**Hand-over after the visit: bearing blocks for 30 mm conveyor shafts**

The customer builds belt conveyors, fans and farm machines. He wants a plummer block bearing unit: a greased, sealed bearing in a block that bolts to the frame by its feet. Two carry each shaft. He takes 30,000 a year and will pay for a works cost of about 7 euros each.

**What it meets**
- Plain 30 mm shaft, h6 to h9, with no shoulder, thread or flat.
- Shaft centre 42.9 mm above the frame. Two M12 bolts per block, 110 to 125 mm apart depending on the frame.
- The customer's own M6 grease nipple.
- Dealers stock bearings of 30 mm bore and 62 mm outside. A worn bearing must be exchangeable for one of these, keeping the block.

**Room and mass**
- At most 175 mm long and 55 mm along the shaft.
- At most 1.5 kg.

**Loads and duty**
- Conveyors: 2.5 kN radial at 300 rpm for 20,000 hours.
- Shocks: 10 kN toward the frame, 5 kN upward or sideways.
- Thrust: up to 2.5 kN either way.
- Fans: up to 3,000 rpm, lightly loaded.
- A shaft runs one way only, but machines come in both hands.

**Site**
- Welded frames: the shaft may lie 2 degrees out of line either way.
- Dust, chaff and damp, from -20 to 90 °C.
- Regreased by hand gun with the machine running. This must not push the seals out.
- One fitter with ordinary hand tools. The machine's guard covers the shaft ends.

---

**What the frame and the loads ask for**

Life comes first. 20,000 hours at 300 rpm is 360 million turns. At 2.5 kN a ball bearing then needs a dynamic rating of 2.5 × 360^(1/3) = 17.8 kN. The 10 kN shock asks for a static rating above 10 kN. Both must fit between a 30 mm shaft and a 62 mm outside.

The 2 degrees of misalignment settles the type. A plain 30 × 62 deep groove bearing in a cylindrical bore tolerates only a fraction of a degree. A self-aligning ball bearing of that size takes the angle, but its outer raceway is a sphere that touches the balls poorly, and its static rating is only about 5 kN. So I keep deep grooves and put the sphere on the outside, as ISO 9628 inserts do. The outer ring is a 62 mm sphere in a spherical seat, and dealers stock such inserts.

**Nine balls between two thin rings**

I take bought 9.525 mm balls on a 46 mm circle. The grooves have a radius of 4.95 mm, or 0.52 of the ball, and the radial clearance is 0.025 mm. That leaves 3.2 mm of steel behind each groove. The balls go in through the crescent left when the inner ring is pushed aside. Nine lie over 16 × asin(9.525/46) = 191 degrees, which can be loaded; ten would need 215 degrees and a filling notch. With the usual factor of 13.8, nine give 13.8 × 9 × 9.525² = 11.3 kN static. The dynamic rating by ISO 281 is about 19.5 kN.

Both rings are 100Cr6, hardened to about 60 HRC. At this volume they start as forged rings, which wastes less steel than solid bar. They are annealed, turned, hardened and ground. The cage must go in from one side after the balls, so it is a snap cage in PA6-GF30, injection moulded, with horns that spring over each ball.

**Gripping a shaft that offers nothing to grip**

An adapter sleeve would centre best. But a sleeve 2.5 mm thick takes the inner ring's wall from 3.2 to 0.7 mm, so it is out. Set screws through the ring itself need threads in a hardened part and leave all the grip to the screw points.

I choose an eccentric collar. The inner ring ends in a 35.5 mm cam, 1 mm off centre, and the collar has a matching recess with 0.5 mm of play a side. Turned either way, the recess meets the cam after 2 × asin(0.25) = 29 degrees; play on the shaft adds a few more. The wedge slope is about 0.97/18, or 3 degrees, well below the friction angle of steel, so it stays locked. Running one way keeps it tight, and the symmetry serves both hands of machine. Cam and recess are undercut by 5 degrees, so a locked collar cannot slide off.

The collar is C45, turned from tube, then quenched and tempered. A blind hole takes a punch for tapping it home. An M8 × 1 set screw holds the setting; the fine thread gets about five turns into the 6.9 mm wall, where the coarse one gets four.

**A block without a cap**

A split block makes the exchange easy. But M8 cap screws beside the seat, with 4 mm of iron either side, put the bosses 49 mm from the centre. A bolt at the 110 mm spacing has its washer reaching in to 43 mm. The cap also adds screws and a joint to machine, which the 7 euros does not welcome. A block cut from steel, 158 × 82 × 40 mm less its bore, weighs 3.1 kg, twice the limit.

So the housing is one piece of grey iron, sand cast: an arch on two feet, with pockets in both faces and 1.5 degrees of draft. Two cast slots, 21 mm wide and 64 mm across, open the front of the seat. The 18 mm wide insert goes in edgewise and swings square. After that the 60 mm throat holds it.

The seat is ground to 61.995 mm, 0.005 under the ring, so the insert swivels under a firm push and stays put; I expect about 10 Nm. The sole bears only under the feet, so little is milled. That leaves a bridge 71 mm long under the seat, 7.7 mm deep at the grease channel. As a beam built in at the feet, with the load spread along it, it sees 10,000 × 71/24 = 29,600 Nmm at the middle. Over 38 × 7.7²/6 = 375 mm³ that is about 80 MPa, against the 200 MPa of a common grade of grey iron.

The bolt slots are 14 × 22 mm at 117.5 mm centres. A scallop in each flank clears the washer.

**Grease in, chaff out**

An M6 port at 45 degrees leads to a channel round the seat. The outer ring has a groove facing it and two 1.5 mm holes beside the raceway. Groove and channel lie behind the centre, away from the loading slots, so grease cannot escape there.

Each side has a nitrile lip on a steel washer, behind a thin steel cover plate. The lip is 0.25 mm a side smaller than its 40.3 mm land. At 3,000 rpm it rubs at 6.3 m/s, which nitrile bears if the lip is light. It leans outward, so spent grease lifts it and leaves through the plate's 0.35 mm gap. The plate's rim is curled into a groove in the outer ring and clamps the seal, with no screws or snap rings. Washers and plates are stamped from DC01 strip; the seals are moulded onto the washers.

**Putting it together**

The inner ring lies off centre in the outer ring while the balls go in. The ring is centred, the balls are spaced and the cage snaps on. About 3 ml of lithium grease follows, then both seals and both plates. The insert passes edgewise through the loading slots and is swung square, so that its cam faces the front. Collar and screw go on last.

**Against the customer's list**

- Shaft: met. The bore is 30.01 mm and the screw backs out of the way.
- Frame: met. The axis is 42.9 mm up, and M12 bolts with 24 mm washers sit flat from about 109 to 127.5 mm apart. M14 bolts do not fit.
- Room: met. 158 mm long and 46.8 mm along the shaft, about 48 when tilted.
- Mass: met, about 1.2 kg.
- Life: met by calculation for the radial load alone. (19.5/2.5)³ = 475 million turns, or 26,000 hours. The full thrust acting all the time as well would cut this to about 5,000 hours. Above about 7% of the time it costs us the 20,000 hours, so the customer must tell us how often it acts.
- Shock toward the frame: the bearing meets it by calculation, at 11.3 kN. The housing's 80 MPa rests on an evenly spread load, so it is to be tested. Gathered at the middle, the load would give 10,000 × 71/8/375 = 237 MPa, too much for the iron. The true spread must be worked out first, and the bridge deepened if it calls for that.
- 5 kN upward or sideways: to be tested. The crown is only about 7 mm thick at the channel, and the loading slots remove the front half of the seat at the sides. I allow half the static rating there.
- Thrust: the bearing is rated for 2.8 kN, but the grip on the shaft is to be tested. If the collar wedges with 4 kN, friction of 0.12 on both sides holds about 1 kN, and the set screw must hold the rest.
- 3,000 rpm and -20 to 90 °C: to be tested, for heat at the lips. The lock also pushes a loose h9 shaft about 0.03 mm off centre, which a fan will feel: 0.03 × 314 = 9.4 mm/s, over the 6.3 of the usual balance grade. An h6 shaft stays near 0.01 mm; whether fans can have one is still to be asked of the customer.
- Misalignment: met. The ring's grease groove stays covered to 3.4 degrees; I allow 2.5.
- Dust and damp: to be tested.
- Nipple: met. The port is tapped M6 and left open.
- Regreasing: to be tested. I expect the lips to lift near 0.7 bar and the plates to dish from about 1.5, so the gun must be worked slowly. If a plate dishes at an ordinary stroke, it needs thicker sheet than 0.3 mm.
- Hand tools, and both hands of machine: met. The set screw stands about 1 mm proud of the collar, so the guard is needed.
- Exchange: met for the 62 mm sphere, but the new insert must have its grease groove on the side away from the collar and face the way the loading slots do, or the groove misses the channel. Which dealers' inserts have it there is to be looked up before release.
- Cost: not costed. The one-piece casting, stock balls, and stamped and crimped covers serve it.

design.py (build123d, millimetres) builds the pieces and their assembly, and ends with product, the parts list, where each made piece names the folder of its shop programs. Its other words: bodies: what moves as one, the first standing still; joins: how the copies of a body hold; joints: a tree, each at 0 in the pose drawn; holds_by: the pair that keeps a setting, or hand, or load; flexible: thin and springy; stops: copies that meet at the end of a range; couples: gears, screws, belts and cables; order: each copy with the way it comes from, and how far; show: about six seconds of the product at work; stands: false if it is held, hung or bolted down; mounted: what a wall, door or bench holds; set: formed after fitting; comes_out: pulls right out; hosted: borne by the machine named in part_of; planet: wheels on a carrier; part_of: the larger machine; carries: the load of its use; yearly: how many are made in a year; spec: the ratings, loads, sizes and flows of such a product; turn: leaves its place by turning; fills: oil, gas, sand, potting or vacuum in a vessel, not drawn.

FILE: design.py
"""Plummer block bearing unit for a 30 mm shaft, with an eccentric locking collar."""

from math import acos, asin, atan, degrees, radians, tan

from build123d import *


# Housing: ISO 3228 size 206, sole on z = 0, shaft along y
CENTRE_H, TOTAL_H, FOOT_H = 42.9, 82, 17
BASE_L, BASE_W, TOP_W = 158, 40, 25
ARCH_R = TOTAL_H - CENTRE_H
LEAN = degrees(atan((BASE_W - TOP_W) / 2 / TOTAL_H))
CROWN_R, FLANK_ANGLE = 100, 20
ROOT_R, EDGE_R, DRAFT = 6, 2.5, 1.5
BOLT_PITCH, SLOT_L, SLOT_W = 117.5, 22, 14  # for M12 bolts 110 to 125 apart; UCP 206 has 17 wide slots 121 apart
SCALLOP_X, SCALLOP_R, SCALLOP_ROOT_R, SCALLOP_EDGE_R = 55.5, 16, 3, 1.5
RELIEF_L, RELIEF_ARC_L, RELIEF_END_H, RELIEF_H, RELIEF_R = 71, 69.5, 1.8, 3.2, 1.5
WEB_W, POCKET_R, POCKET_ANGLE, POCKET_Z, POCKET_CORNER_R = 25, 32.5, 5, 11.3, 4
SEAT_D = 61.995  # ground sphere, 62 K6: a transition fit that swivels at about 10 Nm
THROAT_D, THROAT_W, MOUTH_D = 60, 22, 63
LOADING_W, LOADING_D = 21, 64  # the insert goes in edgewise through these slots
LOADING_PAST, LOADING_END_R = 0.5, 2  # they end past the middle of the seat, short of the grease channel
CHANNEL_D, CHANNEL_Y, CHANNEL_W = 64, 3.5, 2.5  # grease channel round the seat, over the outer ring's groove
PORT_D, PORT_PITCH, PORT_ANGLE = 6, 1, 45  # M6, left open for the fitter's DIN 71412 nipple or plug
PORT_Y, PORT_LEAN = 1.5, 10  # behind the middle of the crown

# Insert: ISO 9628, 30 x 62. Its z is the shaft's axis, from the ball row toward the collar
SPHERE_D, RING_W, CHAMFER = 62, 18, 0.4
BORE = 30.01  # 30 +0.018/0, to slide over an h6 to h9 shaft
BALLS, BALL_D, PITCH_D = 9, 9.525, 46
BALL_STEP = 360 / BALLS
RACE_R, RADIAL_PLAY = 4.95, 0.025  # 0.52 of the ball; clearance C3
LAND_D, SHOULDER_D = 40.3, 52  # beside the inner and the outer raceway
RECESS_D, RECESS_Z, RECESS_LEAD = 54, 6.5, 0.1  # for the seals
RIM_MOUTH_D, LEDGE_Z = 55.6, 7.3  # the cover plate passes the mouth and is crimped against the ledge
RIM_GROOVE_D, RIM_GROOVE_W = 56.4, 0.7  # at its bottom; a 45 degree roof wedges the plate's curl onto the ledge
LUBE_Z, LUBE_GROOVE_W, LUBE_GROOVE_D, LUBE_HOLE, LUBE_HOLES = -5, 2, 60, 1.5, 2  # grease way
CAM_Z, CAM_END, CAM_D, CAM_OFFSET, CAM_UNDERCUT = 10.6, 14.8, 35.5, 1, 5
CAM_ROOT_R, CAM_EDGE_R = 0.5, 0.6  # inside corners of cam and recess; the cam's edge is rounded more, to clear them

# Snap cage
CAGE_T, CAGE_BACK_Z, CAGE_BACK_T, CAGE_DRAFT = 3, 5.7, 1.5, 1
CUP_D, CUP_W, CUP_TAPER, CUP_ROOT_R = 9.7, 12.5, 5, 0.6
HORN_Z = -1.5  # past the middle of the balls, as far as will strip off the pocket pins

# Seal on its steel washer
SHEET_T, WASHER_D, WASHER_BORE = 0.4, 52.6, 43.5  # the washer backs the web, so that spent grease lifts the lip before it meets the cover plate
RUBBER_T, SEAL_LEAD = 0.85, 0.3  # the cover plate's step squeezes the rubber over the washer's edge
LIP_D, LIP_Z, LIP_FLAT, ELBOW_D, ELBOW_Z = 39.8, 7.1, 0.2, 42, 6.2  # the lip hangs on a short web, and bears on its land with about 10 N
SEAL_D = WASHER_D + 2 * RUBBER_T  # the rubber round the washer's edge is squeezed in the recess

# Cover plate
PLATE_BORE, PLATE_HUB_D, PLATE_FACE_D, PLATE_HUB_H = 41, 41.4, 51, 0.4
PLATE_TOP = RING_W / 2 - CHAMFER  # sunk behind the rings' faces, with its bore over the land at the rear too
PLATE_T, PLATE_BEND_R = 0.3, 0.75
CURL_R, CURL_ANGLE, CURL_GRIP = 0.35, 210, 0.02  # the rim as crimped, tight on the groove's bottom and roof

# Collar and set screw
COLLAR_D, COLLAR_W, COLLAR_END, COLLAR_CHAMFER = 44, 16, 26.8, 1
COLLAR_BORE, SKIRT_D, SKIRT_W = 30.2, 43, 3.5  # the skirt is concentric with the recess
CAM_PLAY, CAM_LEAD = 0.5, 0.5  # a side, between cam and recess; the mouth's chamfer clears the cam's root, so that the cones wedge
HOLES_Z, PUNCH_D, PUNCH_DEPTH, DRILL_POINT = 21.5, 7, 4, 118
SCREW_D, SCREW_PITCH, SCREW_KEY = 8, 1, 4  # ISO 4029 form, with a fine thread for the collar's thin wall
SCREW_L, SCREW_SOCKET, SCREW_CUP = 8, 3, 5

SHAFT_AXIS = Axis((0, 0, CENTRE_H), (0, -1, 0))
INSERT_AT = Location(SHAFT_AXIS.position, (90, 0, 0))
PORT_AT = Location(SHAFT_AXIS.position, (0, PORT_ANGLE, 0)) * Pos(0, PORT_Y, ARCH_R) * Rot(X=PORT_LEAN)
ON_SOLE, UPRIGHT = (Align.CENTER, Align.MIN), (Align.CENTER, Align.CENTER, Align.MIN)


def housing_body():
    """Arch, flanks and feet, with the bolt slots and the scallops that give a spanner room."""
    with BuildPart() as scallop:
        with BuildSketch(Plane.XY.offset(FOOT_H)):
            with Locations((SCALLOP_X, 0)):
                Circle(SCALLOP_R)
        extrude(amount=CENTRE_H, taper=-DRAFT)
        fillet(scallop.edges().sort_by(Axis.Z)[0], SCALLOP_ROOT_R)
        mirror(about=Plane.YZ)
    with BuildPart() as body:
        with BuildSketch(Plane(Location(SHAFT_AXIS.position, (0, -FLANK_ANGLE, 0)))) as crowned:
            with Locations((ARCH_R - CROWN_R, 0)):
                Circle(CROWN_R)
            Rectangle(TOTAL_H, BASE_W + 4, align=(Align.MIN, Align.CENTER), mode=Mode.INTERSECT)
        extrude(amount=-TOTAL_H)
        mirror(about=Plane.YZ)
        revolve(crowned.sketch, SHAFT_AXIS, 180 - 2 * FLANK_ANGLE)
        with BuildSketch(Plane.XZ):
            Trapezoid(BASE_L, FOOT_H, 90 - DRAFT, align=ON_SOLE)
            Rectangle(ARCH_R, CENTRE_H, align=ON_SOLE)
        extrude(amount=BASE_W / 2 + 2, both=True)
        fillet(body.edges().filter_by(GeomType.ELLIPSE).filter_by_position(Axis.Z, FOOT_H - 0.1, FOOT_H + 0.1), ROOT_R)
        with BuildSketch(Plane.YZ):  # both faces lean in toward the crown
            Trapezoid(BASE_W, TOTAL_H + 1, 90 - LEAN, align=ON_SOLE)
        extrude(amount=BASE_L, both=True, mode=Mode.INTERSECT)
        walls = body.faces().filter_by(GeomType.PLANE).filter_by(lambda face: abs(face.normal_at().Z) < 0.5)
        fillet(walls.edges().filter_by_position(Axis.Z, 1, TOTAL_H), EDGE_R)
        add(scallop, mode=Mode.SUBTRACT)
        hollows = body.faces(Select.LAST).filter_by(lambda face: face.geom_type in (GeomType.CONE, GeomType.TORUS))
        fillet(hollows.edges().filter_by(GeomType.BSPLINE), SCALLOP_EDGE_R)
        with BuildSketch():
            with GridLocations(BOLT_PITCH, 0, 2, 1):
                SlotOverall(SLOT_L, SLOT_W)
        extrude(amount=FOOT_H + 1, taper=-DRAFT, mode=Mode.SUBTRACT)
        with BuildSketch(Plane.XZ) as relief:  # the sole bears only under the feet
            with BuildLine():
                arc = ThreePointArc((RELIEF_ARC_L / 2, RELIEF_END_H), (0, RELIEF_H), (-RELIEF_ARC_L / 2, RELIEF_END_H))
                Polyline(arc @ 1, (-RELIEF_L / 2, 0), (RELIEF_L / 2, 0), arc @ 0)
            make_face()
            fillet(relief.vertices().group_by(Axis.Y)[-1], RELIEF_R)
        extrude(amount=BASE_W, both=True, mode=Mode.SUBTRACT)
    return body.part


def archway(radius, floor):
    """An arc about the shaft, with sides that spread on down to the floor."""
    with BuildSketch() as outline:
        with BuildLine():
            arch = CenterArc((0, CENTRE_H), radius, POCKET_ANGLE, 180 - 2 * POCKET_ANGLE)
            x = (arch @ 0).X + ((arch @ 0).Y - floor) * tan(radians(POCKET_ANGLE))
            Polyline(arch @ 1, (-x, floor), (x, floor), arch @ 0)
        make_face()
    return outline.sketch


def housing_pockets():
    """The pocket in each face and the two loading slots in front."""
    with BuildPart() as pockets:
        with BuildSketch(Plane.XZ.offset(WEB_W / 2)) as outline:
            add(archway(POCKET_R, POCKET_Z))
            fillet(outline.vertices().group_by(Axis.Y)[0], POCKET_CORNER_R)
        extrude(amount=BASE_W / 2, taper=-DRAFT)
        fillet(pockets.faces().sort_by(Axis.Y)[-1].edges(), EDGE_R)
        mirror(about=Plane.XZ)
        with BuildPart() as loading:
            with BuildSketch(Plane(INSERT_AT).offset(-LOADING_PAST)) as slots:
                Circle(LOADING_D / 2)
                Rectangle(LOADING_D + 1, LOADING_W, mode=Mode.INTERSECT)
                fillet(slots.vertices(), EDGE_R)
            extrude(amount=BASE_W / 2, taper=-DRAFT)
            fillet(loading.faces().sort_by(Axis.Y)[-1].edges(), LOADING_END_R)
    return pockets.part


def make_housing():
    throat, mouth = THROAT_D / 2, MOUTH_D / 2
    with BuildPart() as housing:
        add(housing_body())
        add(housing_pockets(), mode=Mode.SUBTRACT)
        with BuildSketch(Plane.XY.offset(CENTRE_H)):  # spherical seat, chamfered mouths and grease channel
            Polygon((0, 0), (throat, 0), (throat, THROAT_W / 2), (mouth, THROAT_W / 2 + mouth - throat), (mouth, BASE_W), (0, BASE_W), align=None)
            mirror(about=Plane.XZ)
            Circle(SEAT_D / 2)
            with Locations((0, CHANNEL_Y)):
                Rectangle(CHANNEL_D / 2, CHANNEL_W, align=Align.MIN)
            split(bisect_by=Plane.YZ)
        revolve(axis=SHAFT_AXIS, mode=Mode.SUBTRACT)
        with Locations(PORT_AT):
            Hole(PORT_D / 2, ARCH_R / 2)
    return housing.part


def race_centre(side):
    """Radius of the centre of a raceway's arc: side is 1 for the outer ring, -1 for the inner."""
    return PITCH_D / 2 + side * (BALL_D / 2 + RADIAL_PLAY / 4 - RACE_R)


def make_outer_ring():
    recess, mouth, groove, roof = RECESS_D / 2, RIM_MOUTH_D / 2, RIM_GROOVE_D / 2, LEDGE_Z + RIM_GROOVE_W
    steps = [(0, RECESS_Z), (recess, RECESS_Z), (recess, LEDGE_Z - RECESS_LEAD), (recess + RECESS_LEAD, LEDGE_Z),
             (groove, LEDGE_Z), (groove, roof), (mouth, roof + groove - mouth), (mouth, RING_W), (0, RING_W)]
    with BuildPart() as ring:
        with BuildSketch(Plane.XZ) as section:
            Circle(SPHERE_D / 2)
            with Locations((SHOULDER_D / 2, 0)):
                Rectangle(SEAT_D, RING_W, align=(Align.MIN, Align.CENTER), mode=Mode.INTERSECT)
            with Locations((race_centre(1), 0)):
                Circle(RACE_R, mode=Mode.SUBTRACT)
            for side in (1, -1):  # seal recess, ledge and crimping groove
                Polygon(*[(r, side * z) for r, z in steps[::side]], align=None, mode=Mode.SUBTRACT)
            with Locations((LUBE_GROOVE_D / 2, LUBE_Z)):
                Rectangle(SEAT_D, LUBE_GROOVE_W, align=(Align.MIN, Align.CENTER), mode=Mode.SUBTRACT)
            chamfer(section.vertices().filter_by(lambda v: abs(v.Y) > RING_W / 2 - 0.01), CHAMFER / 2)
        revolve(axis=Axis.Z)
        with Locations(Pos(Z=LUBE_Z)), PolarLocations(SEAT_D / 2, LUBE_HOLES), Locations(Rot(Y=90)):
            Hole(LUBE_HOLE / 2, SEAT_D / 4)
    return ring.part


def cam_cone(play, start, edge_r):
    """The undercut eccentric, widest at its end; play widens it to the collar's recess."""
    r, length = CAM_D / 2 + play, CAM_END - start
    with BuildPart() as cam:
        with Locations((0, CAM_OFFSET, start)):
            Cone(r - length * tan(radians(CAM_UNDERCUT)), r, length, align=UPRIGHT)
        fillet(cam.edges().sort_by(Axis.Z)[-1], edge_r)
    return cam.part


def make_inner_ring():
    with BuildPart() as ring:
        with BuildSketch(Plane.XZ) as section:
            with Locations((0, -RING_W / 2)):
                Rectangle(LAND_D / 2, RING_W / 2 + CAM_Z, align=Align.MIN)
            chamfer(section.vertices().group_by(Axis.X)[-1], CHAMFER)
            with Locations((race_centre(-1), 0)):
                Circle(RACE_R, mode=Mode.SUBTRACT)
        revolve(axis=Axis.Z)
        add(cam_cone(0, CAM_Z, CAM_EDGE_R))
        fillet(ring.edges().filter_by_position(Axis.Z, CAM_Z - 0.01, CAM_Z + 0.01).sort_by(SortBy.RADIUS)[0], CAM_ROOT_R)
        Hole(BORE / 2)
        chamfer(ring.edges(Select.LAST).filter_by(GeomType.CIRCLE), CHAMFER)
    return ring.part


def make_cage():
    """A back ring with a cup for each ball; the horns of a cup spring over the ball."""
    height, span = CAGE_BACK_Z - HORN_Z, SHOULDER_D * tan(radians(BALL_STEP / 2))
    with BuildPart() as cup:
        with BuildSketch(Plane.YZ.offset(PITCH_D / 2)) as outline:
            with Locations(Location((0, CAGE_BACK_Z), 180)):
                Trapezoid(CUP_W, height, 90 - CUP_TAPER, align=ON_SOLE)
                Rectangle(span, CAGE_BACK_T, align=ON_SOLE)
            fillet(outline.vertices().group_by(Axis.Y)[1].sort_by(Axis.X)[1:3], CUP_ROOT_R)
        extrude(amount=CAGE_T, both=True)
    with BuildPart() as cage:
        with PolarLocations(0, BALLS):
            add(cup)
        with BuildSketch(Plane.XZ):
            with Locations(Location((PITCH_D / 2, CAGE_BACK_Z), 180)):
                Trapezoid(CAGE_T, height, 90 - CAGE_DRAFT, align=ON_SOLE)
        revolve(axis=Axis.Z, mode=Mode.INTERSECT)
        with PolarLocations(PITCH_D / 2, BALLS):
            Sphere(CUP_D / 2, mode=Mode.SUBTRACT)
    return cage.part


def make_seal_washer():
    with BuildPart() as washer:
        with BuildSketch(Plane.XY.offset(RECESS_Z)):
            Circle(WASHER_D / 2)
            Circle(WASHER_BORE / 2, mode=Mode.SUBTRACT)
        extrude(amount=SHEET_T)
    return washer.part


def make_seal():
    """Rubber cured onto the washer, whose bore stays bare for the mould's pilot. The lip leans outward, so that spent grease can lift it."""
    rim, edge, heel, lip = SEAL_D / 2, WASHER_D / 2, WASHER_BORE / 2, LIP_D / 2
    bond, top, elbow = RECESS_Z + SHEET_T, RECESS_Z + SHEET_T + RUBBER_T, ELBOW_D / 2
    with BuildPart() as seal:
        with BuildSketch(Plane.XZ) as section:
            Polygon((rim, RECESS_Z), (rim, LEDGE_Z), (edge + SEAL_LEAD, LEDGE_Z), (edge - SEAL_LEAD, top), (heel, top),
                    (elbow, ELBOW_Z + RUBBER_T), (lip + LIP_FLAT, LIP_Z + LIP_FLAT), (lip, LIP_Z), (elbow, ELBOW_Z),
                    (heel, bond), (edge, bond), (edge, RECESS_Z), align=None)
            chamfer(section.vertices().group_by(Axis.X)[-1], SEAL_LEAD)
        revolve(axis=Axis.Z)
    return seal.part


def plate_centre_line():
    """From the axis outward: hub, a step down to the face, and a step down to the ledge."""
    end = Vector(0, PLATE_TOP - PLATE_T / 2)
    with BuildLine() as line:
        for diameter, step in ((PLATE_HUB_D, PLATE_HUB_H), (PLATE_FACE_D, PLATE_TOP - PLATE_HUB_H - PLATE_T - LEDGE_Z)):
            bend = degrees(acos(1 - step / 2 / PLATE_BEND_R))
            flat = Line(end, (diameter / 2, end.Y))
            down = JernArc(flat @ 1, flat % 1, PLATE_BEND_R, -bend)
            end = JernArc(down @ 1, down % 1, PLATE_BEND_R, bend) @ 1
    return line.line, end


def make_cover_plate():
    """As set: the rim stands on the outer ring's ledge, and is curled and spread into the groove. The step inside it clamps the seal."""
    line, root = plate_centre_line()
    with BuildPart() as plate:
        with BuildSketch(Plane.XZ):
            with BuildLine():
                add(line)
                foot = Line(root, (RIM_GROOVE_D / 2 + CURL_GRIP - PLATE_T / 2 - CURL_R, root.Y))
                JernArc(foot @ 1, foot % 1, CURL_R, CURL_ANGLE)
            trace(line_width=PLATE_T)
        revolve(axis=Axis.Z)
        Hole(PLATE_BORE / 2)
    return plate.part


def make_collar():
    with BuildPart() as collar:
        with BuildSketch(Plane.XY.offset(COLLAR_END)):
            Circle(COLLAR_D / 2)
        extrude(amount=SKIRT_W - COLLAR_W)
        chamfer(collar.edges().sort_by(Axis.Z)[-1], COLLAR_CHAMFER)
        with BuildSketch(Plane.XY.offset(COLLAR_END - COLLAR_W)):
            with Locations((0, CAM_OFFSET)):
                Circle(SKIRT_D / 2)
        extrude(amount=SKIRT_W)
        chamfer(collar.edges().sort_by(Axis.Z)[0], CHAMFER)
        add(cam_cone(CAM_PLAY, COLLAR_END - COLLAR_W, CAM_ROOT_R), mode=Mode.SUBTRACT)
        chamfer(collar.edges(Select.LAST).sort_by(Axis.Z)[0], CAM_LEAD)
        Hole(COLLAR_BORE / 2)
        chamfer(collar.edges(Select.LAST).filter_by(GeomType.CIRCLE), CHAMFER)
        with Locations(Location((0, COLLAR_D / 2, HOLES_Z), (-90, 0, 0))):
            Hole(SCREW_D / 2, COLLAR_D / 2)
        with Locations(Location((COLLAR_D / 2, 0, HOLES_Z), (0, 90, 0))):  # for the punch that drives the collar home
            Hole(PUNCH_D / 2, PUNCH_DEPTH)
            with Locations(Location((0, 0, -PUNCH_DEPTH), (180, 0, 0))):
                Cone(PUNCH_D / 2, 0, PUNCH_D / 2 / tan(radians(DRILL_POINT / 2)), align=UPRIGHT, mode=Mode.SUBTRACT)
    return collar.part


def make_ball():
    with BuildPart() as ball:
        Sphere(BALL_D / 2)
    return ball.part


def make_set_screw():
    with BuildPart() as screw:
        with BuildSketch():
            Circle(SCREW_D / 2)
        extrude(amount=-SCREW_L)
        chamfer(screw.edges().sort_by(Axis.Z)[0], (SCREW_D - SCREW_CUP) / 2)
        chamfer(screw.edges().sort_by(Axis.Z)[-1], SCREW_PITCH / 2)
        with BuildSketch():
            RegularPolygon(SCREW_KEY / 2, 6, major_radius=False)
        extrude(amount=-SCREW_SOCKET, mode=Mode.SUBTRACT)
        with Locations(Pos(Z=-SCREW_L)):
            Cone(SCREW_CUP / 2 - 0.2, 0, SCREW_CUP / 4, align=UPRIGHT, mode=Mode.SUBTRACT)
    return screw.part


REAR = INSERT_AT * Rot(X=180)
BALLS_AT = [INSERT_AT * Rot(Z=90 + n * BALL_STEP) * Pos(X=PITCH_D / 2) for n in range(BALLS)]
SCREW_AT = Pos(0, -HOLES_Z, CENTRE_H + COLLAR_BORE / 2 + SCREW_L)  # backed off, so that the shaft slides through

if __name__ == "__main__":
    ball, washer, seal, plate = make_ball(), make_seal_washer(), make_seal(), make_cover_plate()
    assembly = Compound(children=[
        Location() * make_housing(),  # Housing-1
        INSERT_AT * Rot(Z=90) * make_outer_ring(),  # Outer ring-1
        INSERT_AT * make_inner_ring(),  # Inner ring-1
        *[at * ball for at in BALLS_AT],  # Ball
        INSERT_AT * Rot(Z=90) * make_cage(),  # Cage-1
        *[side * washer for side in (INSERT_AT, REAR)],  # Seal washer
        *[side * seal for side in (INSERT_AT, REAR)],  # Seal
        *[side * plate for side in (INSERT_AT, REAR)],  # Cover plate
        INSERT_AT * make_collar(),  # Collar-1
        SCREW_AT * make_set_screw(),  # Set screw-1
    ])

CENTRE, FRONT, BACK = [0, 0, CENTRE_H], [0, -1, 0], [0, 1, 0]
SWIVEL, WORKING_TILT = 22, 2.5  # free, until the set screw nears the housing; in service, while the seat covers the grease groove
LOCK_ANGLE = 2 * degrees(asin(CAM_PLAY / 2 / CAM_OFFSET))  # where the recess wedges; on a shaft the bore's play adds 6 degrees
SCREW_BITE = 90  # degrees until the cup has sunk into the shaft
CRESCENT = (SHOULDER_D - LAND_D) / 2 - 0.1  # how far the inner ring is pushed aside to load the balls
ORBIT = (1 - BALL_D / PITCH_D) / 2  # turns of the cage to one of the shaft
ROLL = -ORBIT * (PITCH_D + BALL_D) / BALL_D  # turns of a ball in its cup
STATIC_RATING, THRUST = 11300, 2800  # newtons; the housing bears the rating toward its sole, and half of it in other directions
ALL_BALLS = [f"Ball-{n + 1}" for n in range(BALLS)]


def load_ball(n):
    """The ball n places from the top goes in at the top, and is rolled round to its place."""
    step = {"put": [ALL_BALLS[n]], "aside": {"Inner ring-1": [0, 0, -CRESCENT]}, "path": [[0, 0, -2.5], [0, -30, 0]]}
    return step | ({"turn": {"at": CENTRE, "axis": FRONT, "angle": -n * BALL_STEP}} if n else {})


product = {
    "name": "Plummer block bearing unit, 30 mm, with eccentric collar",
    "yearly": 30000,
    "part_of": "conveyor drive",
    "pieces": {
        "Housing": {"folder": "housing", "material": "cast iron", "finish": "#8b9188 paint"},
        "Outer ring": {"folder": "outer_ring", "material": "bearing steel 100Cr6", "finish": "ground steel"},
        "Inner ring": {"folder": "inner_ring", "material": "bearing steel 100Cr6", "finish": "ground steel"},
        "Ball": {"bought": f"BALL {BALL_D}"},
        "Cage": {"folder": "cage", "material": "PA6-GF30", "finish": "black plastic", "flexible": True},
        "Seal washer": {"folder": "seal_washer", "material": "steel DC01", "finish": "phosphated steel"},
        "Seal": {"folder": "seal", "material": "rubber NBR", "finish": "black rubber"},
        "Cover plate": {"folder": "cover_plate", "material": "steel DC01", "finish": "zinc steel", "set": True},
        "Collar": {"folder": "collar", "material": "steel C45", "finish": "zinc steel"},
        "Set screw": {"bought": "knurled cup point set screw ISO 4029 M8x1 x 8, 45H", "material": "alloy steel 42CrMo4", "finish": "zinc steel", "grams": 2.3,
                      "threads": [{"male": True, "d": SCREW_D, "pitch": SCREW_PITCH, "from": [0, 0, 0], "to": [0, 0, -SCREW_L]}]},
    },
    "bodies": {
        "housing": ["Housing-1"],
        "outer ring": ["Outer ring-1", "Seal washer-1", "Seal washer-2", "Seal-1", "Seal-2", "Cover plate-1", "Cover plate-2"],
        "inner ring": ["Inner ring-1"],
        "cage": ["Cage-1"],
        **{f"ball {n + 1}": [ball] for n, ball in enumerate(ALL_BALLS)},
        "collar": ["Collar-1"],
        "set screw": ["Set screw-1"],
    },
    "joins": [
        *[[f"Seal-{n}", f"Seal washer-{n}", "overmould"] for n in (1, 2)],
        *[[f"Cover plate-{n}", "Outer ring-1", "crimp"] for n in (1, 2)],
    ],
    "joints": [
        {"name": "align", "type": "ball", "on": "housing", "moves": "outer ring", "at": CENTRE, "axis": FRONT, "range": [-SWIVEL, SWIVEL],
         "holds_by": ["Outer ring-1", "Housing-1"]},
        {"name": "shaft", "type": "hinge", "on": "outer ring", "moves": "inner ring", "at": CENTRE, "axis": FRONT},
        {"name": "orbit", "type": "hinge", "on": "outer ring", "moves": "cage", "at": CENTRE, "axis": FRONT},
        # the raceways guide the balls, and the cage only rides on them and spaces them
        *[{"name": f"roll {n + 1}", "type": "hinge", "on": "cage", "moves": f"ball {n + 1}", "at": list(at.position), "axis": FRONT} for n, at in enumerate(BALLS_AT)],
        {"name": "lock", "type": "turn-slide", "on": "inner ring", "moves": "collar", "at": [0, -HOLES_Z, CENTRE_H], "axis": FRONT,
         "range": {"turn": [-LOCK_ANGLE, LOCK_ANGLE], "slide": [0, COLLAR_W]}, "hosted": True, "comes_out": True},  # on the machine's shaft
        {"name": "screw", "type": "screw", "on": "collar", "moves": "set screw", "at": list(SCREW_AT.position), "axis": [0, 0, 1],
         "pitch": SCREW_PITCH, "range": [-SCREW_BITE, 360 * SCREW_L / SCREW_PITCH], "comes_out": True},  # the machine's shaft stops it
    ],
    "stops": [{"joint": joint, "at": at, "between": ["Collar-1", "Inner ring-1"]} for joint, at in (("lock.turn", -LOCK_ANGLE), ("lock.turn", LOCK_ANGLE), ("lock.slide", 0))],
    "couples": [
        {"follows": "orbit", "drive": "shaft", "ratio": ORBIT, "between": ["Ball-1", "Outer ring-1"], "friction": True, "planet": True},
        *[{"follows": f"roll {n + 1}", "drive": "shaft", "ratio": ROLL, "between": [ball, "Inner ring-1"], "friction": True, "planet": True} for n, ball in enumerate(ALL_BALLS)],
    ],
    "order": [
        # the rubber is cured onto its washer in the mould
        {"group": "front seal", "steps": [{"put": ["Seal washer-1"]}, {"put": ["Seal-1"], "from": FRONT, "travel": 10}]},
        {"group": "rear seal", "steps": [{"put": ["Seal washer-2"]}, {"put": ["Seal-2"], "from": BACK, "travel": 10}]},
        {"group": "insert", "steps": [
            {"put": ["Outer ring-1"]},
            {"put": ["Inner ring-1"], "from": FRONT, "travel": 30},
            # all balls go into the crescent before the ring is centred and they are spaced
            *[load_ball(n) for n in (4, -4, 3, -3, 2, -2, 1, -1, 0)],
            {"put": ["Cage-1"], "from": FRONT, "travel": 25},
            {"put": ["@front seal"], "from": FRONT, "travel": 20},
            {"put": ["Cover plate-1"], "from": FRONT, "travel": 20},
            {"put": ["@rear seal"], "from": BACK, "travel": 20},
            {"put": ["Cover plate-2"], "from": BACK, "travel": 20},
        ]},
        {"put": ["Housing-1"]},
        {"put": ["@insert"], "turn": {"at": CENTRE, "axis": [1, 0, 0], "angle": -90}, "from": FRONT, "travel": 60},
        {"put": ["Collar-1"], "from": FRONT, "travel": 20},
        {"put": ["Set screw-1"], "from": [0, 0, 1], "travel": 10},
    ],
    "show": [
        {"move": {"align.tilt": WORKING_TILT}, "seconds": 0.5},
        {"move": {"align.tilt": -WORKING_TILT}, "seconds": 0.7},
        {"move": {"align.tilt": 0}, "seconds": 0.5},
        {"move": {"lock.turn": -LOCK_ANGLE}, "seconds": 0.8},
        {"move": {"screw": -SCREW_BITE}, "seconds": 0.5},
        {"move": {"shaft": -1080}, "seconds": 3.5, "steady": True},
    ],
    "stands": False,
    "mounted": ["Housing-1"],
    "carries": [{"on": ["Inner ring-1"], "newtons": STATIC_RATING}],
    "fills": [{"in": "Outer ring-1", "of": "lithium grease", "litres": 0.003}],
    "spec": {
        "size": [BASE_L, BASE_W / 2 + COLLAR_END, TOTAL_H],
        "grams": 1200,
        "mates": [["Housing-1", "UCP 206", [0, 0, 0], [0, 0, -1]], ["Housing-1", "M6"], ["Inner ring-1", "shaft 30 h6"]],
        "loads": [{"on": "Inner ring-1", "newtons": THRUST, "way": BACK, "at": CENTRE}],
        "work": [{"drive": "shaft", "by": "motor", "out": "orbit", "travel": 360 * ORBIT}],
        "flows": [{"of": "grease", "bar": 2, "in": list((PORT_AT * Pos(Z=-2)).position), "out": [0, -LUBE_Z, CENTRE_H - PITCH_D / 2], "bore": 1}],
    },
}
